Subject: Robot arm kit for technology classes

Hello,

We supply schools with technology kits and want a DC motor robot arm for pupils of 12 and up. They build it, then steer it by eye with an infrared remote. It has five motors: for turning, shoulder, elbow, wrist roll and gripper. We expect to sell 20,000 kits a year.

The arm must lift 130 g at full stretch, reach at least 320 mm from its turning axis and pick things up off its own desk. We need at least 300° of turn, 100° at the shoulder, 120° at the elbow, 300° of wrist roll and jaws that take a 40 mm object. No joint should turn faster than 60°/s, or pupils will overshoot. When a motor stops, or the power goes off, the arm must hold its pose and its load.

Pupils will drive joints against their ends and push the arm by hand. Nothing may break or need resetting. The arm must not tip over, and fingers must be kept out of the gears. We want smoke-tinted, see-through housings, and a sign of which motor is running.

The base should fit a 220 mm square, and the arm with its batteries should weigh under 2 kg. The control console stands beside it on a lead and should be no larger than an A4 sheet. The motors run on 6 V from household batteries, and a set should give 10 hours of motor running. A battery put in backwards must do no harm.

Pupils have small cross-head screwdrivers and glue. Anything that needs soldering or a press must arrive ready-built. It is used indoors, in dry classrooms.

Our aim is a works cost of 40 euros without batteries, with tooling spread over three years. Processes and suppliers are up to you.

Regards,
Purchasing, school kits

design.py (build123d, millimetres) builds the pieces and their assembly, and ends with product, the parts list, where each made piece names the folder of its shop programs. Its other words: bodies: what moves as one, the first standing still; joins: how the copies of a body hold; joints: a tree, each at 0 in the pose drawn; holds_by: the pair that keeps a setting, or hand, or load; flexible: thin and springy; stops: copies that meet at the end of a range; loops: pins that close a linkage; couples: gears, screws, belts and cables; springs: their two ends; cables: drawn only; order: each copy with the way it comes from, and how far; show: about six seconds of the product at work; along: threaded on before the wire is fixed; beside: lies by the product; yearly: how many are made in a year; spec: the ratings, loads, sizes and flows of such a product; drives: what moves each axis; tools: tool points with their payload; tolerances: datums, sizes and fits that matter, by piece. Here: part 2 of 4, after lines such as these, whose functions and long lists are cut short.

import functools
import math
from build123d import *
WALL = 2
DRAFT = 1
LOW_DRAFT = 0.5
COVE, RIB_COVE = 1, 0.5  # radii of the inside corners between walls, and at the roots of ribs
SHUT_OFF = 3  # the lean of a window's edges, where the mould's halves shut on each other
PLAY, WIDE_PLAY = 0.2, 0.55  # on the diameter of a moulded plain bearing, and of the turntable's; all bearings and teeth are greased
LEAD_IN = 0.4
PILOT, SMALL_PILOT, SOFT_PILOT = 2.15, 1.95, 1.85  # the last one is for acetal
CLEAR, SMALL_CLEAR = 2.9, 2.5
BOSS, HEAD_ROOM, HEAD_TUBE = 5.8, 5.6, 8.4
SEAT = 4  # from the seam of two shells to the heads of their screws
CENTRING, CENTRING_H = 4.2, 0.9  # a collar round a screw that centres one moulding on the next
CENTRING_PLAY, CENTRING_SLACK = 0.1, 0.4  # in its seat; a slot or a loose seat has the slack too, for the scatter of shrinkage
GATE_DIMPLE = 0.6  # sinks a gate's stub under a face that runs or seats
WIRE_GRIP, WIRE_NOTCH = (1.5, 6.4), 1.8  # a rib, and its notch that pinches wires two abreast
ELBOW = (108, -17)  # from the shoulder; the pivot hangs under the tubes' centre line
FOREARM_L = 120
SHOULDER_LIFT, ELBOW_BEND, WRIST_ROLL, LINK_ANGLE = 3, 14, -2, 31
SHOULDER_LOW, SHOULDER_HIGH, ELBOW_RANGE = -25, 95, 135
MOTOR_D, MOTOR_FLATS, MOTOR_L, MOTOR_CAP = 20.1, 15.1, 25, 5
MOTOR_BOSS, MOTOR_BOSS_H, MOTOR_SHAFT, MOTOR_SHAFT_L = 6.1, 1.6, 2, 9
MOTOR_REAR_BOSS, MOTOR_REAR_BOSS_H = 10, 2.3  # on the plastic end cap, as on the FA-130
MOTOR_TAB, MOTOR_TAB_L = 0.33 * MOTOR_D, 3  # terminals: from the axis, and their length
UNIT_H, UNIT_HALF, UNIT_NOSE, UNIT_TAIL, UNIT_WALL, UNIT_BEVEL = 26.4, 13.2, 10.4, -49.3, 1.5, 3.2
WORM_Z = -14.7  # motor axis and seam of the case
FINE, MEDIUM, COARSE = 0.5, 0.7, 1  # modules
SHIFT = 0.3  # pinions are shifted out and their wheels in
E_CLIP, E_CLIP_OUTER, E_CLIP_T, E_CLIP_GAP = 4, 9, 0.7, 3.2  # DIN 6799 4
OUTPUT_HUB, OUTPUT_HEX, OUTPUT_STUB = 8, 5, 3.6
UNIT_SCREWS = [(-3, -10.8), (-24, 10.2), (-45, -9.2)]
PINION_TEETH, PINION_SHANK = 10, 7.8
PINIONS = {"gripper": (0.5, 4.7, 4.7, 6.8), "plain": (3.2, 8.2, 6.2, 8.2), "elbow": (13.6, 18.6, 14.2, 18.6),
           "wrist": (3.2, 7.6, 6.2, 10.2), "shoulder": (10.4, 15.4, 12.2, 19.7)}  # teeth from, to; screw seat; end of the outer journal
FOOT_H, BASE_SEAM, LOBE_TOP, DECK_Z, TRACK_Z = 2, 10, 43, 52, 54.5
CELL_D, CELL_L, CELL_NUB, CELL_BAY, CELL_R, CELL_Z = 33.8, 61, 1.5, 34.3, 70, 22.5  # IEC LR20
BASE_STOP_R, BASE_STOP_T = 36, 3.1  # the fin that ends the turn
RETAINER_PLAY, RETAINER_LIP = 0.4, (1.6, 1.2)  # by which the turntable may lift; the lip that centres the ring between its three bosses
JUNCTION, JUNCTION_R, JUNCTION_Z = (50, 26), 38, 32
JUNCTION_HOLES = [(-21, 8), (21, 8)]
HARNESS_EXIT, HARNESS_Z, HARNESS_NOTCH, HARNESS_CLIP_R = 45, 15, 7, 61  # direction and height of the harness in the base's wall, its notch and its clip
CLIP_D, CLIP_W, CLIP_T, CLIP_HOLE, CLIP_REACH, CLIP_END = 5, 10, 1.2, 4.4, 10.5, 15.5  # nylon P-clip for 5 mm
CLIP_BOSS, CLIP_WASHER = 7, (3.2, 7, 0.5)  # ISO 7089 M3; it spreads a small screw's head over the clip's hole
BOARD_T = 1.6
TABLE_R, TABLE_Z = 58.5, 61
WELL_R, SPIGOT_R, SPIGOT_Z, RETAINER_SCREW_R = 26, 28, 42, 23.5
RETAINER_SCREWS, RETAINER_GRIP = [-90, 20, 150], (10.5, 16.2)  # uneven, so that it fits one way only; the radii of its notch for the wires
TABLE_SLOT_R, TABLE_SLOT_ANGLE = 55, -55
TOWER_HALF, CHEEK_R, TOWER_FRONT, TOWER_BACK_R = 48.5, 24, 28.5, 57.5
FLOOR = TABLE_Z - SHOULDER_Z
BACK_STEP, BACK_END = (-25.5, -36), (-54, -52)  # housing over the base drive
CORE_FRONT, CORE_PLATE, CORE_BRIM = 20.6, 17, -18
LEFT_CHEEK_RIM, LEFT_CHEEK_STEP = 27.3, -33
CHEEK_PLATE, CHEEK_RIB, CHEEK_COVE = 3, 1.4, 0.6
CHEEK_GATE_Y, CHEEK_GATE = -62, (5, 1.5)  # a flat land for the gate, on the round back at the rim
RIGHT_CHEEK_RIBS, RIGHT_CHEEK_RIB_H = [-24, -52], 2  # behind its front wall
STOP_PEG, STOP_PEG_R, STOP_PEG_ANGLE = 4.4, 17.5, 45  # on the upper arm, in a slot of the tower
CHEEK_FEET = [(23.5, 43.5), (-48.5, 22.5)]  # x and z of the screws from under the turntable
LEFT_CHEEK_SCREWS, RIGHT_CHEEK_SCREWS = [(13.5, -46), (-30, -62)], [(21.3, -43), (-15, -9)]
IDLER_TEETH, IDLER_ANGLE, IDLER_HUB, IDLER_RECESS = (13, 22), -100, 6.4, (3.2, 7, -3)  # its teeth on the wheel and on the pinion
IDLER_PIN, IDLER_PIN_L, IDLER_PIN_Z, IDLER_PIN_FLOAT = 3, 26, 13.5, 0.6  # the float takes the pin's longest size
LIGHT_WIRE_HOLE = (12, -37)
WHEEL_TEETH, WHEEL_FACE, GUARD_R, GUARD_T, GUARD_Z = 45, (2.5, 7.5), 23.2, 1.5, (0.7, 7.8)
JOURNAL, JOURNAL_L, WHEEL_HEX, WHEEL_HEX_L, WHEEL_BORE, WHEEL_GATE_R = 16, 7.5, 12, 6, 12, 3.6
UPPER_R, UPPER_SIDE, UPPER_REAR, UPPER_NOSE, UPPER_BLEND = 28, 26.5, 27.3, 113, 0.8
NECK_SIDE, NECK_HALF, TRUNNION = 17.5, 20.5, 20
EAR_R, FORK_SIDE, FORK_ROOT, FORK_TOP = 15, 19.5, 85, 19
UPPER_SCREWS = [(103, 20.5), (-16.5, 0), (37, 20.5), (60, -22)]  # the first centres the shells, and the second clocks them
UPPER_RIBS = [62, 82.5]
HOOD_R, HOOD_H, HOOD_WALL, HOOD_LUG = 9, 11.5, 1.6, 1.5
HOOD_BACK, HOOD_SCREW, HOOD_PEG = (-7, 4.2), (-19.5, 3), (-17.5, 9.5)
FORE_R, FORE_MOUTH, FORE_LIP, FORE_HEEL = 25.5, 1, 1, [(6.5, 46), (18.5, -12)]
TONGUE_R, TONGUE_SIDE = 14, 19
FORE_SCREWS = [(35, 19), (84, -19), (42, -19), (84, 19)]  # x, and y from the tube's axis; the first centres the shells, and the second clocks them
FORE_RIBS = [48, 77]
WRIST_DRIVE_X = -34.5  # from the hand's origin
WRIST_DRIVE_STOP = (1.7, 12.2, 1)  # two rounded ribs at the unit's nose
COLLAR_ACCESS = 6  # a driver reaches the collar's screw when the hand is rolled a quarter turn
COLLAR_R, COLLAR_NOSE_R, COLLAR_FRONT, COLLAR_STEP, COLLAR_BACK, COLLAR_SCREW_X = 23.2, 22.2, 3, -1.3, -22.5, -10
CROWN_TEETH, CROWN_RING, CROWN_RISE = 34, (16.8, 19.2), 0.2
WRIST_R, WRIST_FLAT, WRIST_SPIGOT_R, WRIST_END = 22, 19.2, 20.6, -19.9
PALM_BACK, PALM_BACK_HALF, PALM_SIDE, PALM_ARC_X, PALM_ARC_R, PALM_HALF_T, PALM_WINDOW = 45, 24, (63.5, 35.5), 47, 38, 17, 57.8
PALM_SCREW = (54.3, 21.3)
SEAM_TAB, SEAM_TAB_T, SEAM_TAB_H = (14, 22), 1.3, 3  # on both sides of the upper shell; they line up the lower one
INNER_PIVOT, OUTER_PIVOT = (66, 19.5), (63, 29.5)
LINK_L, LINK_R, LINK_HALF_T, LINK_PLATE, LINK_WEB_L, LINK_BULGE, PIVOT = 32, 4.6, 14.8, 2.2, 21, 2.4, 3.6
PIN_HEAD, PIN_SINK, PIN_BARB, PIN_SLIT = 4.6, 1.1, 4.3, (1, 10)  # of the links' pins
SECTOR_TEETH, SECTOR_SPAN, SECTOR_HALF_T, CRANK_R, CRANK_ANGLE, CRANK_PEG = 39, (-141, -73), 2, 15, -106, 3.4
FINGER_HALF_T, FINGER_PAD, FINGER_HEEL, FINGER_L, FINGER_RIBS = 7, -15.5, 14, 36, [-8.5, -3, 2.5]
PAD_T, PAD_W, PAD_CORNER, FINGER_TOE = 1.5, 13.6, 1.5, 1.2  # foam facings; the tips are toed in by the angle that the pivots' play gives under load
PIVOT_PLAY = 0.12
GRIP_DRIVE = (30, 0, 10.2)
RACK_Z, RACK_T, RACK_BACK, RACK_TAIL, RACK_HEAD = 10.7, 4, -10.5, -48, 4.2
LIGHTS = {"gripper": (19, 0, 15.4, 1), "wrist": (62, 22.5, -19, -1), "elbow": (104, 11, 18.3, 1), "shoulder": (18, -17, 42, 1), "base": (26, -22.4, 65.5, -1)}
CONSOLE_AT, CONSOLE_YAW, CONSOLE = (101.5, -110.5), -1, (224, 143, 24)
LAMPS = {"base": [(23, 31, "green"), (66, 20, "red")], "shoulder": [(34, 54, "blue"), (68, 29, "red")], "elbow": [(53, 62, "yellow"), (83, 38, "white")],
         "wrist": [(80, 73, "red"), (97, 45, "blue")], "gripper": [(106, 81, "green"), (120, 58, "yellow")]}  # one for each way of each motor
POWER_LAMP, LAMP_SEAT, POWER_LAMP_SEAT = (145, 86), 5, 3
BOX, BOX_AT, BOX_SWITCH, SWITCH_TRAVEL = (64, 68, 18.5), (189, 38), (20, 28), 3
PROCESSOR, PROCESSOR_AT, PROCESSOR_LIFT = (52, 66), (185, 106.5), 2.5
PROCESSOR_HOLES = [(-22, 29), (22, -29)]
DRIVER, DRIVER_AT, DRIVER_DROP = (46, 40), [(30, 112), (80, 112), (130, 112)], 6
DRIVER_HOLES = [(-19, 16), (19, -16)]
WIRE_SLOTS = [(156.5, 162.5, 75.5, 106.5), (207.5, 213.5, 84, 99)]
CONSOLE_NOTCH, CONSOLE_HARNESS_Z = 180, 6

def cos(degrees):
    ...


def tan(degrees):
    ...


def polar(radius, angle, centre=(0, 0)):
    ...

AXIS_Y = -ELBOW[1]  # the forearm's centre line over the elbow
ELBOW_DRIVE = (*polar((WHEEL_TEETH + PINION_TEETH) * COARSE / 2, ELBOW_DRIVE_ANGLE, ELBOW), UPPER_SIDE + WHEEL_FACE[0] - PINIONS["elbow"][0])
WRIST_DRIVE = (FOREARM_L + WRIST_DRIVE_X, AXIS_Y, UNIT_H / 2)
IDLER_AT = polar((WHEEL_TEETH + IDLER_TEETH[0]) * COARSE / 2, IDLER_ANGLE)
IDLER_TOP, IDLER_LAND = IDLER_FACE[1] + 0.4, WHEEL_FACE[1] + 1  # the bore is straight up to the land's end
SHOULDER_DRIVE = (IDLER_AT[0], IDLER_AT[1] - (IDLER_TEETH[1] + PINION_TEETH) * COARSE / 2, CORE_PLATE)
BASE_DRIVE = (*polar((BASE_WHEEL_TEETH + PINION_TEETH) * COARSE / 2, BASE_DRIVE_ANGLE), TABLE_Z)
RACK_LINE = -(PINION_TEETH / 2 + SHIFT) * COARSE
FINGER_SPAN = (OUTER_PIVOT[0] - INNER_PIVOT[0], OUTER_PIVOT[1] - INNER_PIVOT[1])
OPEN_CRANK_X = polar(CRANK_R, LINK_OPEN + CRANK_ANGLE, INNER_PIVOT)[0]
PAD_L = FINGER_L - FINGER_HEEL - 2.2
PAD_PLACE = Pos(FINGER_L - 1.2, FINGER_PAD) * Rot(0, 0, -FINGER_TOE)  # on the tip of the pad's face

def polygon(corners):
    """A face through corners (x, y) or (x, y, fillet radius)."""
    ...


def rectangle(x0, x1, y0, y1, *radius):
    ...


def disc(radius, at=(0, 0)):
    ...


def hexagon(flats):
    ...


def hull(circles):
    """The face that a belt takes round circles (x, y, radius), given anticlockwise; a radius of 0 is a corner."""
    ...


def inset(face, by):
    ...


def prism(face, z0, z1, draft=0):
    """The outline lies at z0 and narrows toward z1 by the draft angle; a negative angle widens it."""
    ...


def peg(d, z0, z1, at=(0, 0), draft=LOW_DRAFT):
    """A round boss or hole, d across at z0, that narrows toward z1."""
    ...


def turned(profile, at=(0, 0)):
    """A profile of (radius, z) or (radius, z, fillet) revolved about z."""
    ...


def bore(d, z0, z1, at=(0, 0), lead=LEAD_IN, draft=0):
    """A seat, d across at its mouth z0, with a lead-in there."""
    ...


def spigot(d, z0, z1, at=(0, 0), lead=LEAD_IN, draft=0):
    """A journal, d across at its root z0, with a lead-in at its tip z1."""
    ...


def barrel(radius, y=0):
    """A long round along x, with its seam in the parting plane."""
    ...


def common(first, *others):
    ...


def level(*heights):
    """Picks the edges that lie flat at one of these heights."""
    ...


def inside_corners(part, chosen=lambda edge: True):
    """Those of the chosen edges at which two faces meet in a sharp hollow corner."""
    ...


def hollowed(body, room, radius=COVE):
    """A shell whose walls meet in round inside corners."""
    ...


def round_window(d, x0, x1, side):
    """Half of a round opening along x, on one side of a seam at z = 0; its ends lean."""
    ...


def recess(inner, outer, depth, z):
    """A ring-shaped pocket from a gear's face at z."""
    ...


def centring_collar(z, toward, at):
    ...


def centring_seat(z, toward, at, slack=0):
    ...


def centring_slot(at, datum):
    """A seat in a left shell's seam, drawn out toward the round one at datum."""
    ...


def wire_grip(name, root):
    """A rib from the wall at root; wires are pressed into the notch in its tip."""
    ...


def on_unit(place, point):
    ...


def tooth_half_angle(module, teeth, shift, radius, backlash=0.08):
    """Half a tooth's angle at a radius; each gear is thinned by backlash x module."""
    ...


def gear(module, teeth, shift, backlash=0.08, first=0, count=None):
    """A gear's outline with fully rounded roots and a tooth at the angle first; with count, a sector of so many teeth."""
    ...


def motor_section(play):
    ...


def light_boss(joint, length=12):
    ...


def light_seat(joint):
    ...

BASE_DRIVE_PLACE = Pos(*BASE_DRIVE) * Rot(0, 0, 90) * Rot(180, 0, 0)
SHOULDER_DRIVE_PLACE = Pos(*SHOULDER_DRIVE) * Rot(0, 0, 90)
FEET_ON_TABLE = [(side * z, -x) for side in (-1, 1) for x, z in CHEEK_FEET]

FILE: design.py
def make_turntable():
    under = TABLE_Z - WALL
    lean = (under - SPIGOT_Z) * tan(DRAFT)
    bosses = [polar(RETAINER_SCREW_R, a) for a in RETAINER_SCREWS]
    with BuildPart() as table:
        add(turned([(WELL_R, TABLE_Z), (TABLE_R - 0.3, TABLE_Z, 2.5), (TABLE_R, TRACK_Z), (TABLE_R - WALL, TRACK_Z), (TABLE_R - WALL - 0.2, under, 0.8),
                    (SPIGOT_R, under, COVE), (SPIGOT_R - lean, SPIGOT_Z + LEAD_IN), (SPIGOT_R - lean - LEAD_IN, SPIGOT_Z), (WELL_R - lean, SPIGOT_Z)]))
        add([prism(hull([(*at, BOSS / 2), (*polar(WELL_R - 1, a), 2.5)]), SPIGOT_Z, SPIGOT_Z + 9, LOW_DRAFT) for at, a in zip(bosses, RETAINER_SCREWS)])
        add([peg(PILOT + 0.05, SPIGOT_Z, SPIGOT_Z + 9, at) for at in bosses], mode=Mode.SUBTRACT)
        add([light_boss("base", LIGHTS["base"][2] - TABLE_Z), *(centring_collar(TABLE_Z, 1, at) for at in FEET_ON_TABLE[::2])])  # the collars place the tower
        add(peg(OUTPUT_HUB + 3.5, under, under - 0.8, BASE_DRIVE, 0))
        add(bore(OUTPUT_HUB + PLAY, TABLE_Z, under - 0.8, BASE_DRIVE, 0.3), mode=Mode.SUBTRACT)  # the pinion's bearing
        add([peg(SMALL_CLEAR, under, TABLE_Z, on_unit(BASE_DRIVE_PLACE, at), 0) for at in UNIT_SCREWS[:2]], mode=Mode.SUBTRACT)
        add([light_seat("base"), *(peg(CLEAR, under, TABLE_Z + CENTRING_H, at, 0) for at in FEET_ON_TABLE)], mode=Mode.SUBTRACT)
        slot = prism(rectangle(TABLE_SLOT_R - 3.5, TABLE_SLOT_R, -6.5, 6.5, 0.5), TABLE_Z, under - 1, DRAFT)  # the track is greased through these
        add([Rot(0, 0, a) * slot for a in (TABLE_SLOT_ANGLE, 180 - TABLE_SLOT_ANGLE)], mode=Mode.SUBTRACT)
    return table.part


def make_retainer():
    """Holds the turntable down; its finger meets a fin in the base at both ends of the turn, and its tongue grips the wires."""
    bosses, tip = [polar(RETAINER_SCREW_R, a) for a in RETAINER_SCREWS], -BASE_STOP_R
    (mouth, end), half = RETAINER_GRIP, WIRE_NOTCH / 2
    lip, (lip_t, lip_h) = RETAINER_SCREW_R - BOSS / 2 - PLAY / 2, RETAINER_LIP
    with BuildPart() as ring:
        with BuildSketch(Plane.XY.offset(SPIGOT_Z)):
            Circle(SPIGOT_R + WALL + 0.5)
            add(polygon([(-1.6, tip - 3), (-1.6, tip), (-5.5, -SPIGOT_R - 1), (5.5, -SPIGOT_R - 1), (1.6, tip), (1.6, tip - 3)]))
            Circle(lip - lip_t, mode=Mode.SUBTRACT)
            add(rectangle(mouth, RETAINER_SCREW_R, -WIRE_GRIP[1] / 2, WIRE_GRIP[1] / 2))
            add(polygon([(mouth, -half - 0.5), (mouth + 0.5, -half), (end, -half), (end, half), (mouth + 0.5, half), (mouth, half + 0.5)]), mode=Mode.SUBTRACT)
        extrude(amount=-WALL)
        add(spigot(2 * lip, SPIGOT_Z, SPIGOT_Z + lip_h, lead=0.2) - peg(2 * (lip - lip_t), SPIGOT_Z, SPIGOT_Z + lip_h, draft=0))
        add([peg(CLEAR, SPIGOT_Z - WALL, SPIGOT_Z, at, 0) for at in bosses], mode=Mode.SUBTRACT)
    return ring.part


def cheek_profile(wall=0):
    mast = hull([(0, 0, CHEEK_R), (-TOWER_FRONT, FLOOR - 10, 0), (TOWER_FRONT + 0.5, FLOOR - 10, 0)])
    back = polygon([(0, BACK_STEP[1]), BACK_STEP, BACK_END, (BACK_END[0], FLOOR - 10), (0, FLOOR - 10)])
    return inset((mast + back).face(), wall)


def above_table():
    return prism(rectangle(-80, 80, FLOOR, 80), -60, 60)


def cheek_body(side, wall=0):
    """side: 1 the left cheek, -1 the right one. Its back follows the turntable's rim."""
    body = prism(cheek_profile(wall), side * (CORE_PLATE + WALL if side > 0 else WALL - CORE_BRIM), side * (TOWER_HALF - wall * CHEEK_PLATE / WALL), DRAFT)
    body = common(body, Plane.XZ * peg(2 * (TOWER_BACK_R - wall), -60, -FLOOR + 5, draft=0) + prism(rectangle(0, 80, FLOOR - 5, 60), -60, 60))
    face = body.faces().sort_by(Axis.Z)[-1 if side > 0 else 0]
    rim = [e for e in face.edges() if e.center().Y > BACK_STEP[1] + 1 or e.center().X > TOWER_FRONT - 5]
    return common(body.fillet(2.2 - wall * 0.8, rim), above_table())


def foot_hole(x, z):
    """The front feet sit on the turntable's collars."""
    hole = peg(PILOT + 0.05, 0, 9)
    return Pos(x, FLOOR, z) * (Plane.ZX * (hole + centring_seat(0, 1, (0, 0)) if x > 0 else hole).solid())


def wheel_room():
    """The left cheek's rim steps back for the shoulder wheel."""
    return prism(rectangle(-TOWER_FRONT, TOWER_FRONT, LEFT_CHEEK_STEP, TOWER_FRONT), CORE_PLATE + WALL, LEFT_CHEEK_RIM, SHUT_OFF)


def cheek(side):
    rim, screws = (CORE_PLATE + WALL, LEFT_CHEEK_SCREWS) if side > 0 else (CORE_BRIM - WALL - 6, RIGHT_CHEEK_SCREWS)
    outside, half, seam = side * TOWER_HALF, CHEEK_RIB / 2, CORE_PLATE + WALL if side > 0 else CORE_BRIM - WALL
    land = rectangle(BACK_END[0] - 0.1, BACK_END[0] + 1, CHEEK_GATE_Y - CHEEK_GATE[0] / 2 - 0.5, CHEEK_GATE_Y + CHEEK_GATE[0] / 2 + 0.5)
    socket, pin_boss, pin_end = CORE_PLATE + PINIONS["shoulder"][1] + 0.3, NECK_SIDE + IDLER_TOP + 0.2, IDLER_PIN_Z + IDLER_PIN_L + IDLER_PIN_FLOAT
    ribs = [rectangle(IDLER_AT[0] - half, IDLER_AT[0] + half, FLOOR, 0), *(rectangle(-60, front, y - half, y + half) for front, y in (IDLER_AT, (40, SHOULDER_DRIVE[1])))]
    with BuildPart() as part:
        add([peg(HEAD_TUBE, rim, outside, at, -LOW_DRAFT) for at in screws])
        add([prism(rectangle(x - 3.2, x + 3.2, FLOOR, FLOOR + 10.5), side * (z - 3.2), outside, -LOW_DRAFT) for x, z in CHEEK_FEET])
        if side > 0:
            add([light_boss("shoulder"), prism(rectangle(CORE_FRONT - 1.2, CORE_FRONT, FLOOR, LEFT_CHEEK_STEP), rim, outside, -LOW_DRAFT)])
            add([peg(IDLER_HUB + 0.6, pin_boss, outside, IDLER_AT, -LOW_DRAFT), peg(PINION_SHANK + 3.7, socket, outside, SHOULDER_DRIVE, -LOW_DRAFT)])
            add(prism(rectangle(-60, 40, -half, half), LEFT_CHEEK_RIM, outside, -LOW_DRAFT))
            add([prism(rib, pin_boss + 0.3, outside, -LOW_DRAFT) for rib in ribs])  # they tie the axle and the two bosses to the walls
        else:
            fronts = [rectangle(0, 40, y - half, y + half) - cheek_profile(WALL + RIGHT_CHEEK_RIB_H) for y in RIGHT_CHEEK_RIBS]
            add([prism(rib.face(), rim, outside, -LOW_DRAFT) for rib in fronts])
        add(cheek_body(side, WALL / 2), mode=Mode.INTERSECT)
        add([hollowed(cheek_body(side), cheek_body(side, WALL), CHEEK_COVE), prism(land, seam, seam + side * CHEEK_GATE[1], DRAFT)])
        if side > 0:
            add(wheel_room(), mode=Mode.SUBTRACT)
            add([peg(WHEEL_BORE + 1.5, LEFT_CHEEK_RIM - 0.2, outside - 1, draft=-DRAFT), spigot(WHEEL_BORE - PLAY, LEFT_CHEEK_RIM, NECK_SIDE, draft=LOW_DRAFT)])  # the shoulder's axle
            add([centring_collar(rim, -1, at) for at in screws])
            add([peg(WHEEL_BORE - 4, NECK_SIDE, outside - CHEEK_PLATE), bore(PINION_SHANK + PLAY, socket, outside - CHEEK_PLATE, SHOULDER_DRIVE, draft=LOW_DRAFT)], mode=Mode.SUBTRACT)
            add([bore(IDLER_PIN + 0.14, pin_boss, pin_end, IDLER_AT, 0.3, LOW_DRAFT), peg(3.8, outside, pin_end + 1.5, IDLER_AT), light_seat("shoulder")], mode=Mode.SUBTRACT)
        add([peg(HEAD_ROOM, rim + side * WALL, outside, at, -LOW_DRAFT) for at in screws], mode=Mode.SUBTRACT)
        add([peg(CLEAR, rim - side * CENTRING_H, rim + side * WALL, at, 0) for at in screws], mode=Mode.SUBTRACT)
        add([foot_hole(x, side * z) for x, z in CHEEK_FEET], mode=Mode.SUBTRACT)
        if side > 0:
            rib_ends = inside_corners(part.part, lambda edge: abs((edge % 0.5).Z) > 0.95 and edge.length > 8 and edge.center().Z > pin_boss)
            fillet(rib_ends + inside_corners(part.part, level(outside - CHEEK_PLATE)), RIB_COVE)
    return part.part


def make_left_cheek():
    return cheek(1)


def make_right_cheek():
    return cheek(-1)


def core_body(wall=0):
    """The housing between the cheeks, clear of the upper arm's swing."""
    top = -CHEEK_R - 1.6
    profile = polygon([(CORE_FRONT, FLOOR - 10), (CORE_FRONT, top - CORE_FRONT * tan(-SHOULDER_LOW) + 1.2, 3), (2.5, top, 6), (-CHEEK_R, top, 3),
                       (BACK_STEP[0], BACK_STEP[1]), BACK_END, (BACK_END[0], FLOOR - 10)])
    return common(prism(inset(profile, wall), CORE_BRIM - WALL, CORE_PLATE + WALL - wall, LOW_DRAFT), above_table())


def make_tower_core():
    """Its plate carries the shoulder drive; its brim closes the right cheek and is the shoulder's right bearing."""
    brim, plate = CORE_BRIM - WALL, CORE_PLATE + WALL
    (x, y), roof = IDLER_AT, -CHEEK_R - 1.6 - WALL / 2
    swing = Edge.make_circle(STOP_PEG_R, start_angle=STOP_PEG_ANGLE + SHOULDER_LOW + 0.9, end_angle=STOP_PEG_ANGLE + SHOULDER_HIGH - 0.9)
    with BuildPart() as core:
        add([prism(rectangle(-80, 80, FLOOR, 80), brim, CORE_BRIM), core_body()])
        fillet(inside_corners(core.part, level(CORE_BRIM)), COVE)
        add(prism(cheek_profile(), brim, plate, LOW_DRAFT), mode=Mode.INTERSECT)
        add(hollowed(core.part, core_body(WALL), 0.9 * COVE), mode=Mode.REPLACE)
        add(peg(TRUNNION + 4, brim, brim - 5, draft=DRAFT))
        fillet(inside_corners(core.part, level(brim)), COVE)
        add([peg(BOSS - 0.5, brim, brim - 6, at) for at in RIGHT_CHEEK_SCREWS])
        add([peg(BOSS, CORE_PLATE, CORE_PLATE - 6, at) for at in LEFT_CHEEK_SCREWS])
        add(prism(rectangle(x - IDLER_HUB / 2, x + IDLER_HUB / 2, y - IDLER_HUB / 2, roof), CORE_PLATE, IDLER_PIN_Z - 1.5, LOW_DRAFT))  # seats the idler's pin
        add(wire_grip("brim", brim))
        add(bore(TRUNNION + PLAY, CORE_BRIM, brim - 5, draft=LOW_DRAFT), mode=Mode.SUBTRACT)
        add([peg(PILOT + 0.05, brim - 6, CORE_BRIM - 1.2, at) for at in RIGHT_CHEEK_SCREWS], mode=Mode.SUBTRACT)
        add([hole for at in LEFT_CHEEK_SCREWS for hole in (peg(PILOT + 0.05, plate, CORE_PLATE - 6, at), centring_seat(plate, -1, at))], mode=Mode.SUBTRACT)
        add([peg(SMALL_CLEAR, CORE_PLATE, plate, on_unit(SHOULDER_DRIVE_PLACE, at), 0) for at in UNIT_SCREWS[:2]], mode=Mode.SUBTRACT)
        add([bore(OUTPUT_HUB + PLAY, CORE_PLATE, plate, SHOULDER_DRIVE), peg(4.5, CORE_PLATE, plate, LIGHT_WIRE_HOLE, 0)], mode=Mode.SUBTRACT)
        add(bore(IDLER_PIN + 0.11, plate, IDLER_PIN_Z, IDLER_AT, 0.3, LOW_DRAFT), mode=Mode.SUBTRACT)
        with BuildSketch(Plane.XY.offset(brim)):  # its ends stop the shoulder
            SlotArc(swing, STOP_PEG + 0.6)
        extrude(amount=WALL, mode=Mode.SUBTRACT)
    return core.part


# ---- Limbs: x forward, y up; side 1 is the left shell, on the wheels' side, and side -1 the right one
def screw_bosses(places, side, reach):
    """The left shell's bosses take the threads, and the second is wider for its slot; the right shell's tubes take the heads."""
    return [peg(BOSS + CENTRING_SLACK * (at == places[1]) if side > 0 else HEAD_TUBE, 0, side * reach, at, -LOW_DRAFT) for at in places]


def screw_holes(places, side, radius, axis_y=0):
    depth = lambda x, y: (math.sqrt(radius**2 - (abs(y - axis_y) + PILOT / 2) ** 2) if x > 0 else NECK_SIDE) - WALL
    if side > 0:
        pilots = [bore(PILOT + 0.1, 0, depth(*at), at, draft=LOW_DRAFT) for at in places]
        return [*pilots, centring_seat(0, 1, places[0]), centring_slot(places[1], places[0])]
    return [hole for at in places for hole in (peg(CLEAR, -SEAT, 1, at), peg(HEAD_ROOM, -SEAT, -radius, at, -LOW_DRAFT))]


def screw_pilots(places):
    """Collars on two of the right shell's tubes; they sit in the left shell's round seat and in its slot."""
    return [centring_collar(0, 1, at) for at in places[:2]]


def unit_posts(drive, side, reach, places=UNIT_SCREWS):
    """Posts that trap a power unit: with pegs on its output side, flat on its lid."""
    x, y, z = drive
    if side > 0:
        return [peg(3.6, z, reach, (x + a, y + b), -DRAFT) for a, b in places]
    return [prism(rectangle(x + a - 0.7, x + a + 0.7, y + b - 2, y + b + 2), z - UNIT_H, -reach, -LOW_DRAFT) for a in (-12, -36) for b in (-5, 5)]


def unit_pegs(drive, places=UNIT_SCREWS):
    x, y, z = drive
    return [spigot(SMALL_PILOT - 0.18, z, z - 2.5, (x + a, y + b), 0.3) for a, b in places]


def ring_rib(x, y, side, radius):
    """A rib round the inside of a tube, open to the given radius."""
    return prism(rectangle(x - 0.6, x + 0.6, y - 30, y + 30), 0, side * 30, -LOW_DRAFT) - barrel(radius, y)


def wheel_socket(face):
    """The seat of a joint wheel's hexagon, whose shoulder stops at face, its screw's pilot, and a groove that clears the stub of its gate."""
    floor = face - WHEEL_HEX_L
    return [prism(hexagon(WHEEL_HEX + 0.1), face, floor, LOW_DRAFT), peg(PILOT + 0.05, floor, floor - 9), recess(WHEEL_GATE_R - 1, WHEEL_GATE_R + 1, -GATE_DIMPLE, floor)]


def wheel_socket_boss(face, top):
    floor = face - WHEEL_HEX_L
    return [peg(17, floor - WALL - GATE_DIMPLE / 2, top, draft=-LOW_DRAFT), peg(BOSS, floor - 9, floor, draft=-LOW_DRAFT)]


@functools.cache
def upper_arm_body(side, wall=0):
    """A tube with flat sides, a barrel at the shoulder and an ear at the elbow; with wall, the room in it."""
    rear = lambda y: (UPPER_REAR / cos(SHOULDER_LOW) + y * tan(SHOULDER_LOW), y, 0)
    ear, nose, flat = (*ELBOW, EAR_R), (UPPER_NOSE, UPPER_R + 3, 0), side * (UPPER_SIDE - wall)
    tube = common(prism(inset(hull([rear(UPPER_R + 3), rear(-UPPER_R - 3), ear, nose]), wall), 0, flat, DRAFT), barrel(UPPER_R - wall))
    ear = common(prism(inset(hull([ear, nose, (ELBOW[0] - EAR_R, UPPER_R + 3, 0)]), wall), 0, flat, DRAFT), prism(rectangle(0, 150, -50, 0), -40, 40))
    neck = [prism(inset(face, wall), 0, side * (NECK_SIDE - wall), DRAFT) for face in (disc(CHEEK_R), rectangle(0, 48, -NECK_HALF, NECK_HALF))]
    tube = tube.fuse(ear).solid()
    if not wall:
        tube = tube.fillet(UPPER_BLEND, [e for e in tube.edges().filter_by(GeomType.ELLIPSE) if e.length > UPPER_R])
    return tube.fuse(*neck).solid()


def fork_room(side):
    """The opening between the ears, in which the forearm's tongue swings; its root ends the elbow's bend."""
    front, top, bottom = ELBOW[0] + EAR_R + 4, ELBOW[1] + FORK_TOP, ELBOW[1] - EAR_R - 4
    plan = polygon([(FORK_ROOT, bottom), (front, bottom), (front, top), (FORK_ROOT + EAR_R, top), (FORK_ROOT, ELBOW[1])])
    return prism(plan, 0, side * FORK_SIDE, SHUT_OFF)


def upper_arm(side):
    hood = [(ELBOW_DRIVE[0] + x, ELBOW_DRIVE[1] + y) for x, y in (HOOD_SCREW, HOOD_PEG)]
    reach, hub = UPPER_R + 1, NECK_SIDE - JOURNAL_L
    with BuildPart() as shell:
        add(screw_bosses(UPPER_SCREWS, side, reach))
        add(unit_posts(ELBOW_DRIVE, side, reach))
        add([ring_rib(x, 0, side, UPPER_R - WALL - 1.2) for x in UPPER_RIBS])
        add(peg(JOURNAL + 4, side * FORK_SIDE, side * reach, ELBOW, -LOW_DRAFT))
        if side > 0:
            add(peg(JOURNAL + 4, hub - WALL, NECK_SIDE, draft=-LOW_DRAFT))
            add(peg(PINION_SHANK + 3.5, UPPER_SIDE - 6, reach, ELBOW_DRIVE, -LOW_DRAFT))
            add([peg(BOSS, UPPER_SIDE - 7, reach, hood[0], -LOW_DRAFT), light_boss("elbow"), wire_grip("elbow", reach), wire_grip("neck", reach)])
        add(upper_arm_body(side, WALL / 2), mode=Mode.INTERSECT)
        add(hollowed(upper_arm_body(side), upper_arm_body(side, WALL)))
        add(fork_room(side), mode=Mode.SUBTRACT)
        add(bore(JOURNAL + PLAY, side * (UPPER_SIDE if side > 0 else FORK_SIDE), side * (FORK_SIDE if side > 0 else UPPER_SIDE), ELBOW, draft=DRAFT), mode=Mode.SUBTRACT)
        if side > 0:
            add([*wheel_socket_boss(hub, hub - 1), *unit_pegs(ELBOW_DRIVE)])
            add([bore(JOURNAL + 0.15, NECK_SIDE, hub, draft=DRAFT), *wheel_socket(hub)], mode=Mode.SUBTRACT)
            add(bore(PINION_SHANK + PLAY, UPPER_SIDE, UPPER_SIDE - 6, ELBOW_DRIVE, draft=LOW_DRAFT), mode=Mode.SUBTRACT)
            add([light_seat("elbow"), *(peg(PILOT + 0.05, UPPER_SIDE, UPPER_SIDE - 7, at) for at in hood)], mode=Mode.SUBTRACT)
            fillet([edge for edge in inside_corners(shell.part, level(NECK_SIDE - WALL)) if edge.is_closed], COVE)  # the roots of the hub and of the boss behind it
        else:
            add([spigot(TRUNNION, -NECK_SIDE, CORE_BRIM - WALL - 5, draft=LOW_DRAFT), *screw_pilots(UPPER_SCREWS)])
            add(spigot(STOP_PEG, -NECK_SIDE, CORE_BRIM - WALL - 0.4, polar(STOP_PEG_R, STOP_PEG_ANGLE), 0.3))
            add(peg(TRUNNION - 2 * WALL, -NECK_SIDE + WALL, CORE_BRIM - WALL - 5, draft=DRAFT), mode=Mode.SUBTRACT)  # the wires' way
        add(screw_holes(UPPER_SCREWS, side, UPPER_R), mode=Mode.SUBTRACT)
    return shell.part


def make_left_upper_arm():
    return upper_arm(1)


def make_right_upper_arm():
    return upper_arm(-1)


def hood_body(wall=0):
    body = prism(hull([(0, 0, HOOD_R - wall), (*HOOD_BACK, HOOD_R - wall)]), 0, HOOD_H - wall, DRAFT)
    return body.fillet(1.5 - wall * 0.6, body.faces().sort_by(Axis.Z)[-1].edges())


def hood_window():
    """Where the elbow wheel and its guards enter the hood."""
    return peg(2 * GUARD_R + 1, HOOD_H - HOOD_WALL, 0, (ELBOW[0] - ELBOW_DRIVE[0], ELBOW[1] - ELBOW_DRIVE[1]), -SHUT_OFF)


def make_elbow_hood():
    with BuildPart() as hood:
        add(hood_body())
        add(prism(hull([(*HOOD_BACK, 6), (*HOOD_PEG, 2.2), (*HOOD_SCREW, 3)]), 0, HOOD_LUG))
        add(hood_body(HOOD_WALL), mode=Mode.SUBTRACT)
        add(hood_window(), mode=Mode.SUBTRACT)
        add(spigot(PILOT - 0.1, 0, -1.8, HOOD_PEG, 0.3))
        add(peg(CLEAR, 0, HOOD_LUG, HOOD_SCREW, 0), mode=Mode.SUBTRACT)
    return hood.part


@functools.cache
def forearm_body(side, wall=0):
    """A round tube with a slanted heel, and the tongue that runs between the upper arm's ears."""
    top, bottom, end = *FORE_HEEL, FOREARM_L + FORE_MOUTH
    tube = prism(inset(polygon([top, bottom, (end, bottom[1]), (end, top[1])]), wall), 0, side * (FORE_R + 1), LOW_DRAFT)
    tongue = prism(inset(hull([(0, 0, TONGUE_R), (30, AXIS_Y - 15, 0), (30, AXIS_Y - 2, 0)]), wall), 0, side * (TONGUE_SIDE - wall), DRAFT)
    tube = common(tube, barrel(FORE_R - wall, AXIS_Y))
    if not wall:
        tube = tube.fillet(FORE_LIP, tube.edges().filter_by(GeomType.LINE, reverse=True))
    return tube.fuse(tongue).solid()


def forearm_windows(side):
    """The mouth for the wrist collar, and the wires' way through the tongue."""
    mouth = Pos(FOREARM_L, AXIS_Y) * round_window(2 * (COLLAR_NOSE_R + PLAY), -5, FORE_MOUTH + 1.5, side)
    return [mouth, prism(polygon([(-20, -20), (5, -20), (5, -2), (17.5, 7), (17.5, 16), (-20, 16)]), 0, side * 3.5, SHUT_OFF)]

def forearm(side):
    screws, reach = [(x, AXIS_Y + y) for x, y in FORE_SCREWS], FORE_R + 1
    stop, cradle, sleeve = FOREARM_L + COLLAR_BACK - 0.9, UNIT_HALF + 0.15, WRIST_DRIVE[2] + PINIONS["wrist"][1] + 0.3
    nose_x, nose_y, nose_r = WRIST_DRIVE_STOP
    with BuildPart() as shell:
        add(screw_bosses(screws, side, reach))
        add(unit_posts(WRIST_DRIVE, side, reach))
        add([ring_rib(x, AXIS_Y, side, FORE_R - WALL - 1.5) for x in FORE_RIBS])
        add([prism(rectangle(x - 0.6, x + 0.6, AXIS_Y + y0, AXIS_Y + y1), 0, side * reach, -LOW_DRAFT) for x in FORE_RIBS for y0, y1 in ((-30, -cradle), (cradle, 30))])
        add(ring_rib(stop, AXIS_Y, side, COLLAR_R - 1.6))  # behind the collar
        if side > 0:
            add(prism(rectangle(stop - 2, stop + 0.6, AXIS_Y - 1.5, AXIS_Y + 1.5), CROWN_RING[1] + 0.5, reach, -LOW_DRAFT))  # ends the wrist's roll
            add(peg(PINION_SHANK + 3.2, sleeve, reach, WRIST_DRIVE, -LOW_DRAFT))  # the pinion's outer bearing
        else:
            noses = [hull([(WRIST_DRIVE[0] + nose_x, AXIS_Y + s * nose_y, nose_r), (FORE_SCREWS[3][0], AXIS_Y + s * FORE_SCREWS[3][1], nose_r)]) for s in (-1, 1)]
            add([prism(nose, WRIST_DRIVE[2] + WORM_Z, -reach, -LOW_DRAFT) for nose in noses])
            add([light_boss("wrist"), wire_grip("wrist", -reach), wire_grip("heel", -reach)])
        add(forearm_body(side, WALL / 2), mode=Mode.INTERSECT)
        add(forearm_body(side) - forearm_body(side, WALL))
        add(forearm_windows(side), mode=Mode.SUBTRACT)
        if side > 0:
            add([*wheel_socket_boss(TONGUE_SIDE, TONGUE_SIDE - 1), *unit_pegs(WRIST_DRIVE)])
            add([*wheel_socket(TONGUE_SIDE), bore(PINION_SHANK + PLAY, sleeve, WRIST_DRIVE[2] + PINIONS["wrist"][3] + GATE_DIMPLE, WRIST_DRIVE, 0.3)], mode=Mode.SUBTRACT)
            add(peg(COLLAR_ACCESS, FORE_R - 2 * WALL, reach, (FOREARM_L + COLLAR_SCREW_X, AXIS_Y), DRAFT), mode=Mode.SUBTRACT)
        else:
            add([spigot(JOURNAL, -TONGUE_SIDE, -UPPER_SIDE, draft=DRAFT), *screw_pilots(screws)])
            add([peg(JOURNAL - 2 * WALL, -TONGUE_SIDE + WALL, -UPPER_SIDE + WALL, draft=DRAFT), light_seat("wrist")], mode=Mode.SUBTRACT)
        add(screw_holes(screws, side, FORE_R, AXIS_Y), mode=Mode.SUBTRACT)
    return shell.part


def make_left_forearm():
    return forearm(1)


def make_right_forearm():
    return forearm(-1)


# ---- Hand
def collar_screw_hole():
    """Lies along the collar's +y, which is the palm's +z."""
    profile = [(0, WRIST_FLAT - 1), (CLEAR / 2, WRIST_FLAT - 1), (CLEAR / 2, WRIST_SPIGOT_R), (2.7, WRIST_SPIGOT_R), (2.8, COLLAR_R + 1), (0, COLLAR_R + 1)]
    return Pos(0, 0, -COLLAR_SCREW_X) * (Plane.ZX * turned(profile))


def crown_gap():
    """The room for one pinion tooth in the crown, along +x; the pressure angle grows outward."""
    axis, root, sections = -WRIST_DRIVE_X, -WRIST_DRIVE_X - PINION_TEETH * COARSE / 2 - SHIFT - 1.25, []
    for radius in (CROWN_RING[0] - 0.3, CROWN_RING[1] + 0.3):
        rolling = radius * PINION_TEETH / CROWN_TEETH
        slope = math.tan(math.acos(PINION_TEETH * COARSE / 2 * cos(20) / rolling))
        half = lambda z: rolling * math.radians(tooth_half_angle(COARSE, PINION_TEETH, SHIFT, rolling, -0.15)) + (z - axis + rolling) * slope
        corners = [(-half(root), root), (half(root), root), (half(root + 2.5), root + 2.5), (-half(root + 2.5), root + 2.5)]
        sections.append(Wire.make_polygon([(radius, y, z) for y, z in corners]))
    return Solid.make_loft(sections, ruled=True)


def make_wrist_collar():
    """The wrist's journal and its crown wheel; z points back into the forearm."""
    front, step, back, (inner, outer) = -COLLAR_FRONT, -COLLAR_STEP, -COLLAR_BACK, CROWN_RING
    tips = -WRIST_DRIVE_X - PINION_TEETH * COARSE / 2 - SHIFT + 0.8
    socket = common(peg(2 * WRIST_SPIGOT_R + 0.55, front, back - WALL), prism(rectangle(-30, 30, -WRIST_FLAT - 0.28, WRIST_FLAT + 0.28), front, back, LOW_DRAFT))
    with BuildPart() as collar:
        add(turned([(0, front), (COLLAR_NOSE_R - LEAD_IN, front), (COLLAR_NOSE_R - 0.07, front + LEAD_IN), (COLLAR_NOSE_R, step), (COLLAR_R, step),
                    (COLLAR_R - 0.2, back), (outer, back), (outer - 0.07, tips + CROWN_RISE), (inner, tips), (0, tips)]))
        add(prism(rectangle(-outer - 2, -outer + 1, -1.8, 1.8), back, back + 2))  # ends the wrist's roll
        add([socket, peg(2 * inner, back - WALL, tips + 1, draft=-LOW_DRAFT)], mode=Mode.SUBTRACT)
        add([Rot(0, 0, k * 360 / CROWN_TEETH) * crown_gap() for k in range(CROWN_TEETH)], mode=Mode.SUBTRACT)
        add(collar_screw_hole(), mode=Mode.SUBTRACT)
    return collar.part


def palm_outline():
    x, y = PALM_SIDE
    wide = PALM_BACK_HALF + (y - PALM_BACK_HALF) / (x - PALM_BACK) * (100 - PALM_BACK)
    wedge = polygon([(PALM_BACK, -PALM_BACK_HALF, 2.6), (100, -wide), (100, wide), (PALM_BACK, PALM_BACK_HALF, 2.6)])
    shield = (wedge & disc(PALM_ARC_R, (PALM_ARC_X, 0))).face()
    return shield.fillet_2d(5, [v for v in shield.vertices() if abs(v.Y) > y - 3])


@functools.cache
def hand_body(side, wall=0):
    """Spigot, wrist tube and palm; with wall, the room in them."""
    thin, (end, lean) = wall * 0.7, (WRIST_END - 1.4, SHUT_OFF) if wall else (WRIST_END, LOW_DRAFT)
    tube = lambda r, x0, x1, flat, draft=LOW_DRAFT: common(prism(rectangle(x0, x1, -30, 30), 0, side * flat, draft), barrel(r))
    palm = prism(inset(palm_outline(), wall), 0, side * (PALM_HALF_T - wall), DRAFT)
    if not wall:
        palm = palm.fillet(1, palm.faces().sort_by(Axis.Z)[-1 if side > 0 else 0].edges())
    parts = [tube(WRIST_SPIGOT_R - thin, end, 10, WRIST_FLAT - wall, lean), tube(WRIST_R - wall, COLLAR_FRONT + wall, PALM_BACK + 0.6 - wall, WRIST_FLAT - wall)]
    return palm.fuse(*parts, tube(WRIST_R - wall, PALM_BACK - 5, PALM_BACK + 5, PALM_HALF_T - wall)).solid()


def palm_windows(side):
    """One for each pair of links, and a low one between them for the sectors."""
    window = [(PALM_WINDOW + 4, 9.3), (95, 9.3), (95, 45), (PALM_WINDOW, 45), (PALM_WINDOW, 27.3), (PALM_WINDOW + 4, 27.3)]
    links = [prism(polygon([(x, s * y) for x, y in window]), side * (PALM_HALF_T - WALL), 0, -SHUT_OFF) for s in (-1, 1)]
    return [*links, prism(rectangle(PALM_ARC_X + 25, 90, -12, 12), 0, side * (SECTOR_HALF_T + 0.6), SHUT_OFF)]  # too low for a finger


def hand_shell(side):
    """side 1 is the upper shell. One palm screw comes from above and one from below."""
    reach, ceiling = side * (WRIST_R + 1), side * (PALM_HALF_T - WALL)
    sleeve, ledge = GRIP_DRIVE[2] + PINIONS["gripper"][1] + 0.3, GRIP_DRIVE[2] + PINIONS["gripper"][3] + GATE_DIMPLE
    head, thread = (PALM_SCREW[0], side * PALM_SCREW[1]), (PALM_SCREW[0], -side * PALM_SCREW[1])
    pivots = [(x, s * y) for x, y in (INNER_PIVOT, OUTER_PIVOT) for s in (-1, 1)]
    tab_y = math.sqrt((WRIST_R - WALL) ** 2 - SEAM_TAB_H**2) - PLAY / 2
    tabs = lambda outer: [rectangle(*SEAM_TAB, *sorted((s * (tab_y - SEAM_TAB_T), s * outer))) for s in (-1, 1)]
    with BuildPart() as shell:
        add([peg(HEAD_TUBE, 0, reach, head, -LOW_DRAFT), peg(BOSS, 0, reach, thread, -LOW_DRAFT)])
        add(unit_posts(GRIP_DRIVE, side, WRIST_R, UNIT_SCREWS[1:]))
        if side > 0:
            add([peg(BOSS, WRIST_FLAT - 8, reach, (COLLAR_SCREW_X, 0), -LOW_DRAFT), light_boss("gripper"), wire_grip("hand", reach)])
            add([prism(root, 0, reach, -LOW_DRAFT) for root in tabs(WRIST_R)])
            add(prism(rectangle(14, PALM_BACK + 7, RACK_BACK - 1.4, RACK_BACK - 0.2), RACK_Z, reach, -LOW_DRAFT))  # guides of the rack
            add(prism(rectangle(PALM_BACK - 5, PALM_BACK + 7, RACK_LINE + 1.2, RACK_LINE + 2.4), RACK_Z, reach, -LOW_DRAFT))
            add(prism(rectangle(OPEN_CRANK_X + RACK_HEAD + 0.05, OPEN_CRANK_X + RACK_HEAD + 2, -9, -2), RACK_Z, reach, -LOW_DRAFT))  # stops the open jaws
            add(peg(PINION_SHANK + 3.2, sleeve, reach, GRIP_DRIVE, -LOW_DRAFT))  # the pinion's outer bearing
        add(hand_body(side, WALL / 2), mode=Mode.INTERSECT)
        add(hand_body(side) - hand_body(side, WALL))
        add(palm_windows(side), mode=Mode.SUBTRACT)
        add([peg(7, side * (PALM_HALF_T - 1), side * (PALM_HALF_T + 0.5), at, 5) for at in pivots])
        add([bore(PIVOT + PIVOT_PLAY, ceiling, side * (PALM_HALF_T + 0.5), at, 0.3) for at in pivots], mode=Mode.SUBTRACT)
        if side > 0:
            add([*unit_pegs(GRIP_DRIVE, UNIT_SCREWS[1:]), *(prism(tab, 0, -SEAM_TAB_H, DRAFT) for tab in tabs(tab_y))])
            add([light_seat("gripper"), peg(6.5, WRIST_FLAT, ledge, GRIP_DRIVE, DRAFT), bore(PINION_SHANK + PLAY, sleeve, ledge, GRIP_DRIVE, 0.3)], mode=Mode.SUBTRACT)
            add(peg(PILOT + 0.05, WRIST_FLAT, WRIST_FLAT - 8, (COLLAR_SCREW_X, 0)), mode=Mode.SUBTRACT)
        else:
            add(peg(3, RACK_Z - 0.1, ceiling - 2.5, (PALM_BACK - 3.5, RACK_BACK + 2), -LOW_DRAFT))  # the rack slides on this post
        add(centring_collar(0, -side, head))
        add([peg(CLEAR, side * SEAT, -side, head), peg(HEAD_ROOM, side * SEAT, reach, head, -LOW_DRAFT)], mode=Mode.SUBTRACT)
        add([peg(PILOT + 0.1, 0, side * (PALM_HALF_T - WALL), thread), centring_seat(0, side, thread)], mode=Mode.SUBTRACT)
    return shell.part


def make_upper_hand():
    return hand_shell(1)


def make_lower_hand():
    return hand_shell(-1)


def link_channel(side, bulge):
    """The room between a link's plates, open toward side x y; the finger swings in its far end."""
    web = lambda x: -side * (LINK_R + bulge * (1 - x / LINK_L) - WALL)
    half = LINK_HALF_T - LINK_PLATE
    plan = polygon([(-1.5, web(-1.5)), (LINK_WEB_L, web(LINK_WEB_L)), (LINK_WEB_L + 0.1, -side * 8), (45, -side * 8), (45.5, side * 30), (-2.2, side * 30)])
    taper = polygon([(-side * 10, -half + 0.09), (side * 30, -half - 0.27), (side * 30, half + 0.27), (-side * 10, half - 0.09)])
    return common(prism(plan, -20, 20), Plane.YZ * prism(taper, -10, 50))


def link_blank(side, bulge):
    """Two plates and a web, with pegs at the palm's end; the web lies toward -side x y."""
    plan = hull([(0, -side * bulge / 2, LINK_R + bulge / 2), (LINK_L, 0, LINK_R)])
    with BuildPart() as link:
        add([prism(plan, 0, way * LINK_HALF_T, LOW_DRAFT) for way in (-1, 1)])
        add(link_channel(side, bulge), mode=Mode.SUBTRACT)
        add([spigot(PIVOT, way * LINK_HALF_T, way * (PALM_HALF_T + 0.5), lead=0.3) for way in (-1, 1)])
        add([peg(PIN_HEAD + 0.15, way * LINK_HALF_T, way * (LINK_HALF_T - PIN_SINK), (LINK_L, 0), 0) for way in (-1, 1)], mode=Mode.SUBTRACT)
        add(peg(PIVOT + 0.04, -LINK_HALF_T, LINK_HALF_T, (LINK_L, 0), 0), mode=Mode.SUBTRACT)
    return link.part


def make_outer_link():
    return link_blank(-1, 0)


def inner_link(side):
    """side 1 is the right link. The left one carries the peg that the rack pushes."""
    step = 360 / SECTOR_TEETH
    first = -90 - LINK_ANGLE - round((-90 - LINK_ANGLE - SECTOR_SPAN[0]) / step) * step + side * step / 4
    count = round((SECTOR_SPAN[1] - SECTOR_SPAN[0]) / step) + 1
    sector = gear(COARSE, SECTOR_TEETH, 0, first=first if side > 0 else -first - (count - 1) * step, count=count)
    crank = polar(CRANK_R, side * CRANK_ANGLE)
    with BuildPart() as link:
        add(prism(sector, -SECTOR_HALF_T, SECTOR_HALF_T))
        add(link_channel(side, LINK_BULGE), mode=Mode.SUBTRACT)
        add(link_blank(side, LINK_BULGE))
        if side < 0:
            add([peg(5.8, SECTOR_HALF_T, RACK_Z - 0.1, crank), spigot(CRANK_PEG, RACK_Z - 0.1, RACK_Z + RACK_T - 0.2, crank, 0.3)])
        add(peg(3, -SECTOR_HALF_T, RACK_Z - 2.5, crank), mode=Mode.SUBTRACT)
    return link.part


def make_right_inner_link():
    return inner_link(1)


def make_left_inner_link():
    return inner_link(-1)


def make_link_pin():
    """A head at one end, and at the other a slit barb that springs out behind the link's lower plate."""
    seat, (slit, deep) = LINK_HALF_T - PIN_SINK, PIN_SLIT
    barb = turned([(0, -seat - 0.15), (PIN_BARB / 2, -seat - 0.15), (PIVOT / 2 - 0.15, -LINK_HALF_T), (0, -LINK_HALF_T)])
    with BuildPart() as pin:
        add([peg(PIVOT, seat, -seat - 0.15, draft=0), spigot(PIN_HEAD, seat, LINK_HALF_T, lead=0.2)])
        add(common(barb, prism(rectangle(-3, 3, -1.3, 1.3), 0, -LINK_HALF_T)))
        add(Plane.XZ * prism(rectangle(-slit / 2, slit / 2, -LINK_HALF_T - 1, deep - LINK_HALF_T, 0.45), -3, 3), mode=Mode.SUBTRACT)
    return pin.part


def finger_outline():
    heel, tip = ((*on_unit(PAD_PLACE, (x, PAD_T + r)), r) for x, r in ((-PAD_L, 1), (0, 1.2)))
    return hull([(0, 0, 5.5), heel, tip, (*FINGER_SPAN, 6.3)])


def make_finger():
    """The right finger, with its origin on the inner link's pin; turned over it is the left one."""
    pivots, hub = [(0, 0), FINGER_SPAN], LINK_HALF_T - LINK_PLATE - 0.25
    pockets = inset(finger_outline(), WALL) - [disc(4), disc(4.8, FINGER_SPAN)] - [rectangle(-20, 50, y - 0.9, y + 0.9) for y in FINGER_RIBS] - rectangle(-20, 50, -30, FINGER_PAD + PAD_T + WALL + 0.5)
    with BuildPart() as finger:
        for way in (-1, 1):
            add(prism(finger_outline(), 0, way * FINGER_HALF_T, LOW_DRAFT))
            add([prism(face, way, way * FINGER_HALF_T, -LOW_DRAFT) for face in pockets.faces() if face.area > 12], mode=Mode.SUBTRACT)
            add([peg(7, way * FINGER_HALF_T, way * hub, at, DRAFT) for at in pivots])
        add([bore(PIVOT + PIVOT_PLAY + 0.2, way * hub, 0, at, 0.3, LOW_DRAFT) for at in pivots for way in (-1, 1)], mode=Mode.SUBTRACT)
    return finger.part


def make_finger_pad():
    with BuildPart() as pad:
        with BuildSketch():
            RectangleRounded(PAD_L, PAD_W, PAD_CORNER)
        extrude(amount=PAD_T)
    return pad.part


def make_rack():
    """Origin on the hand's centre line, abreast of the slot for the link's peg; the first tooth stands two pitches from it."""
    pitch, half = math.pi * COARSE, math.pi * COARSE / 4 - 0.05
    tooth = [(-half - 1.25 * tan(20), -1.25), (-half + tan(20), 1), (half - tan(20), 1), (half + 1.25 * tan(20), -1.25)]
    teeth = [(k * pitch + x, RACK_LINE + y * COARSE) for k in range(math.ceil(RACK_TAIL / pitch) + 1, -1) for x, y in tooth]
    root = RACK_LINE - 1.25 * COARSE
    with BuildPart() as rack:
        add(prism(polygon([(RACK_TAIL, RACK_BACK), (RACK_TAIL, root), *teeth, (-RACK_HEAD, root), (-RACK_HEAD, -0.2, 3), (RACK_HEAD, -0.2, 3), (RACK_HEAD, RACK_BACK, 3)]), 0, RACK_T))
        add(prism(hull([(0, -6.2, CRANK_PEG / 2 + 0.05), (0, -4.1, CRANK_PEG / 2 + 0.05)]), 0, RACK_T), mode=Mode.SUBTRACT)
    return rack.part


# ---- Console
PROCESSOR_PLACE = Pos(*PROCESSOR_AT, CONSOLE[2] + PROCESSOR_LIFT)
DRIVER_PLACES = [Pos(*at, CONSOLE[2] - WALL - DRIVER_DROP) * Rot(180, 0, 0) for at in DRIVER_AT]  # parts hang down
CONSOLE_CLIP_PLACE = Pos(CONSOLE_NOTCH, CONSOLE[1] - 10, CONSOLE_HARNESS_Z + CLIP_D / 2 + CLIP_T) * Rot(180, 0, 0)


def plinth_body(wall=0):
    length, width, height = CONSOLE
    body = prism(rectangle(wall, length - wall, wall, width - wall, 3 - wall / 2), 0, height - wall, DRAFT)
    return body.fillet(COVE if wall else 1, body.faces().sort_by(Axis.Z)[-1].edges())


def plinth_notch():
    """The harness's way through the back; it widens toward the table."""
    notch = rectangle(CONSOLE_NOTCH - HARNESS_NOTCH / 2, CONSOLE_NOTCH + HARNESS_NOTCH / 2, CONSOLE[1] - 3, CONSOLE[1] + 1)
    return prism(notch, CONSOLE_HARNESS_Z + HARNESS_NOTCH / 2, 0, -SHUT_OFF)


def make_plinth():
    top = CONSOLE[2]
    under = top - WALL
    drivers = [on_unit(place, at) for place in DRIVER_PLACES for at in DRIVER_HOLES]
    processor = [on_unit(PROCESSOR_PLACE, at) for at in PROCESSOR_HOLES]
    clip, clip_z = on_unit(CONSOLE_CLIP_PLACE, (CLIP_REACH, 0)), CONSOLE_CLIP_PLACE.position.Z
    with BuildPart() as plinth:
        add(plinth_body() - plinth_body(WALL))
        add(prism(rectangle(BOX_AT[0] - 0.6, BOX_AT[0] + 0.6, 1.2, 66), under, under - 6, LOW_DRAFT))  # stiffens the top under the battery box
        add([peg(BOSS, under - DRIVER_DROP, under, at, -DRAFT) for at in drivers])
        add([peg(BOSS, end, root, at, -DRAFT) for at in processor for end, root in ((top + PROCESSOR_LIFT, top), (under - 2.5, under))])
        add(peg(CLIP_BOSS, clip_z, under, clip, -DRAFT))
        add([peg(PILOT, clip_z, under, clip), *(peg(PILOT, under - DRIVER_DROP, top - 1, at) for at in drivers)], mode=Mode.SUBTRACT)
        add([peg(PILOT, top + PROCESSOR_LIFT, under - 2.5, at) for at in processor], mode=Mode.SUBTRACT)
        for d, seat, at in [(3, POWER_LAMP_SEAT, POWER_LAMP), *((5, LAMP_SEAT, lamp[:2]) for pair in LAMPS.values() for lamp in pair)]:
            add(peg(d + 2.4, top - seat, under, at, -DRAFT))
            add(bore(d + 0.15, top - seat, top, at, 0.2), mode=Mode.SUBTRACT)
        add([prism(rectangle(*slot, 2), under, top, DRAFT) for slot in WIRE_SLOTS], mode=Mode.SUBTRACT)
        add(plinth_notch(), mode=Mode.SUBTRACT)
    return plinth.part


def bare_board(size, holes):
    with BuildPart() as board:
        with BuildSketch():
            RectangleRounded(*size, 1)
            with Locations(*holes):
                Circle(CLEAR / 2, mode=Mode.SUBTRACT)
        extrude(amount=BOARD_T)
    return board.part


def make_processor_board():
    return bare_board(PROCESSOR, PROCESSOR_HOLES)


def make_driver_board():
    return bare_board(DRIVER, DRIVER_HOLES)


def make_junction_board():
    return bare_board(JUNCTION, JUNCTION_HOLES)


# ---- Bought parts
@functools.cache
def make_screw(d, length):
    head, high = 1.9 * d, 0.83 * d
    with BuildPart() as screw:
        add(turned([(0, -length), (0.1 * d, -length), (d / 2, 0.8 * d - length), (d / 2, 0), (head / 2, 0), (head / 2, 0.55 * high), (0.33 * head, high), (0, high)]))
        add([Rot(0, 0, a) * prism(rectangle(-0.5 * d, 0.5 * d, -0.1 * d, 0.1 * d), high, 0.45 * high) for a in (0, 90)], mode=Mode.SUBTRACT)
    return screw.part


def make_dowel(d, length):
    with BuildPart() as dowel:
        Cylinder(d / 2, length, align=(Align.CENTER, Align.CENTER, Align.MIN))
        chamfer(dowel.edges().filter_by(GeomType.CIRCLE), 0.1 * d)
    return dowel.part


def make_washer(hole, outer, thick):
    with BuildPart() as washer:
        with BuildSketch():
            Circle(outer / 2)
            Circle(hole / 2, mode=Mode.SUBTRACT)
        extrude(amount=thick)
    return washer.part


def make_e_clip():
    with BuildPart() as clip:
        with BuildSketch():
            Circle(E_CLIP_OUTER / 2)
            Circle(E_CLIP / 2, mode=Mode.SUBTRACT)
            Rectangle(E_CLIP_OUTER, E_CLIP_GAP, align=(Align.MIN, Align.CENTER), mode=Mode.SUBTRACT)
        extrude(amount=E_CLIP_T)
    return clip.part


def make_clip():
    """Drawn closed: the cable runs along y, and the screw stands at +x."""
    loop, bend, centre, upper = (CLIP_D + CLIP_T) / 2, 1 + CLIP_T / 2, CLIP_D / 2 + CLIP_T, 1.5 * CLIP_T + 0.01
    fall = math.degrees(math.asin((centre - upper - bend) / (loop + bend)))
    knee = (loop + bend) * cos(fall)
    with BuildPart() as clip:
        with BuildLine(Plane.XZ) as path:
            Line((CLIP_END, CLIP_T / 2), (0, CLIP_T / 2))
            CenterArc((0, centre), loop, -90, -270 - fall)
            CenterArc((knee, upper + bend), bend, 180 - fall, 90 + fall)
            Line((knee, upper), (CLIP_END, upper))
        with BuildSketch(Plane((CLIP_END, 0, CLIP_T / 2), x_dir=(0, 1, 0), z_dir=(-1, 0, 0))):
            Rectangle(CLIP_W, CLIP_T)
        sweep(path=path.line)
        add(peg(CLIP_HOLE, 0, 3 * CLIP_T, (CLIP_REACH, 0), 0), mode=Mode.SUBTRACT)
        fillet(clip.edges().filter_by(Axis.Z).group_by(Axis.X)[-1], 0.4 * CLIP_W)
    return clip.part


def make_motor():
    with BuildPart() as motor:
        add(Rot(0, 0, 90) * prism(motor_section(0), 0, MOTOR_CAP - MOTOR_L))
        fillet(motor.faces().sort_by(Axis.Z)[-1].edges(), 0.9)  # the can is drawn from sheet
        add(Rot(0, 0, 90) * prism(motor_section(-0.5), MOTOR_CAP - MOTOR_L, -MOTOR_L))  # plastic end cap
        add([peg(MOTOR_BOSS, 0, MOTOR_BOSS_H, draft=0), peg(MOTOR_REAR_BOSS, -MOTOR_L, -MOTOR_L - MOTOR_REAR_BOSS_H, draft=0)])  # bearings
        add(peg(MOTOR_SHAFT + 0.04, MOTOR_BOSS_H, -2.6, draft=0), mode=Mode.SUBTRACT)
        with Locations((-MOTOR_TAB, 0, -MOTOR_L), (MOTOR_TAB, 0, -MOTOR_L)):
            Box(0.4, 2, MOTOR_TAB_L, align=(Align.CENTER, Align.CENTER, Align.MAX))
    return motor.part


def make_motor_shaft():
    with BuildPart() as shaft:
        add(spigot(MOTOR_SHAFT, -2.5, MOTOR_SHAFT_L, lead=0.2))
    return shaft.part


def make_cell(d, length, nub):
    with BuildPart() as cell:
        add(turned([(0, 0), (d / 2, 0, 0.5), (d / 2, length - CELL_NUB, 0.5), (nub / 2, length - CELL_NUB), (nub / 2, length), (0, length)]))
    return cell.part


def make_foot():
    with BuildPart() as foot:
        add(turned([(0, 0), (6, 0), (5.05, -FOOT_H), (0, -FOOT_H)]))
    return foot.part


def make_lamp(d):
    with BuildPart() as lamp:
        add(turned([(0, 0), (d / 2 + 0.4, 0), (d / 2 + 0.4, 1), (d / 2, 1), (d / 2, 1.72 * d, d / 2 - 0.1), (0, 1.72 * d)]))
        add([prism(rectangle(x - 0.25, x + 0.25, -0.25, 0.25), 0, -4) for x in (-1.25, 1.25)])
    return lamp.part


def make_battery_box():
    width, length, height = BOX
    plus = [(14.9 * (k - 1.5), -length / 2 + (51.3 if k % 2 else 1)) for k in range(4)]
    with BuildPart() as box:
        add(prism(rectangle(-width / 2, width / 2, -length / 2, length / 2, 1.5), 0, height))
        fillet(box.faces().sort_by(Axis.Z)[-1].edges(), 0.8)
        add(prism(rectangle(-width / 2 + 1.5, width / 2 - 1.5, -length / 2 + 1.5, length / 2 - 1.5), 0, height - 2.3), mode=Mode.SUBTRACT)
        add(prism(rectangle(-width / 2 + 1.5, width / 2 - 1.5, -length / 2 + 52.2, length / 2 - 1.5), 1.5, height - 2.3))  # contacts and switch
        add([prism(rectangle(x + a - 0.8, x + a + 0.8, y, y + 1.4), 2, height - 2) for x, y in plus for a in (-4.2, 4.2)])  # only a nub passes between these fins
        add(Pos(*BOX_SWITCH) * prism(rectangle(-4, 4, -1.8, 1.8), height, height - 3), mode=Mode.SUBTRACT)
        add([prism(rectangle(x - 3.5, x + 3.5, -length / 2, -length / 2 + 1.5), 0, 2) for x in (-16, 16)], mode=Mode.SUBTRACT)
    return box.part


def make_battery_lid():
    width, length, _ = BOX
    with BuildPart() as lid:
        add(prism(rectangle(-width / 2 + 1.55, width / 2 - 1.55, -length / 2 + 1.55, length / 2 - 1.55), 0, 1.5))
    return lid.part


def make_switch_knob():
    with BuildPart() as knob:
        add(prism(rectangle(-2.4, 2.4, -1.7, 1.7), -3, 1))
    return knob.part
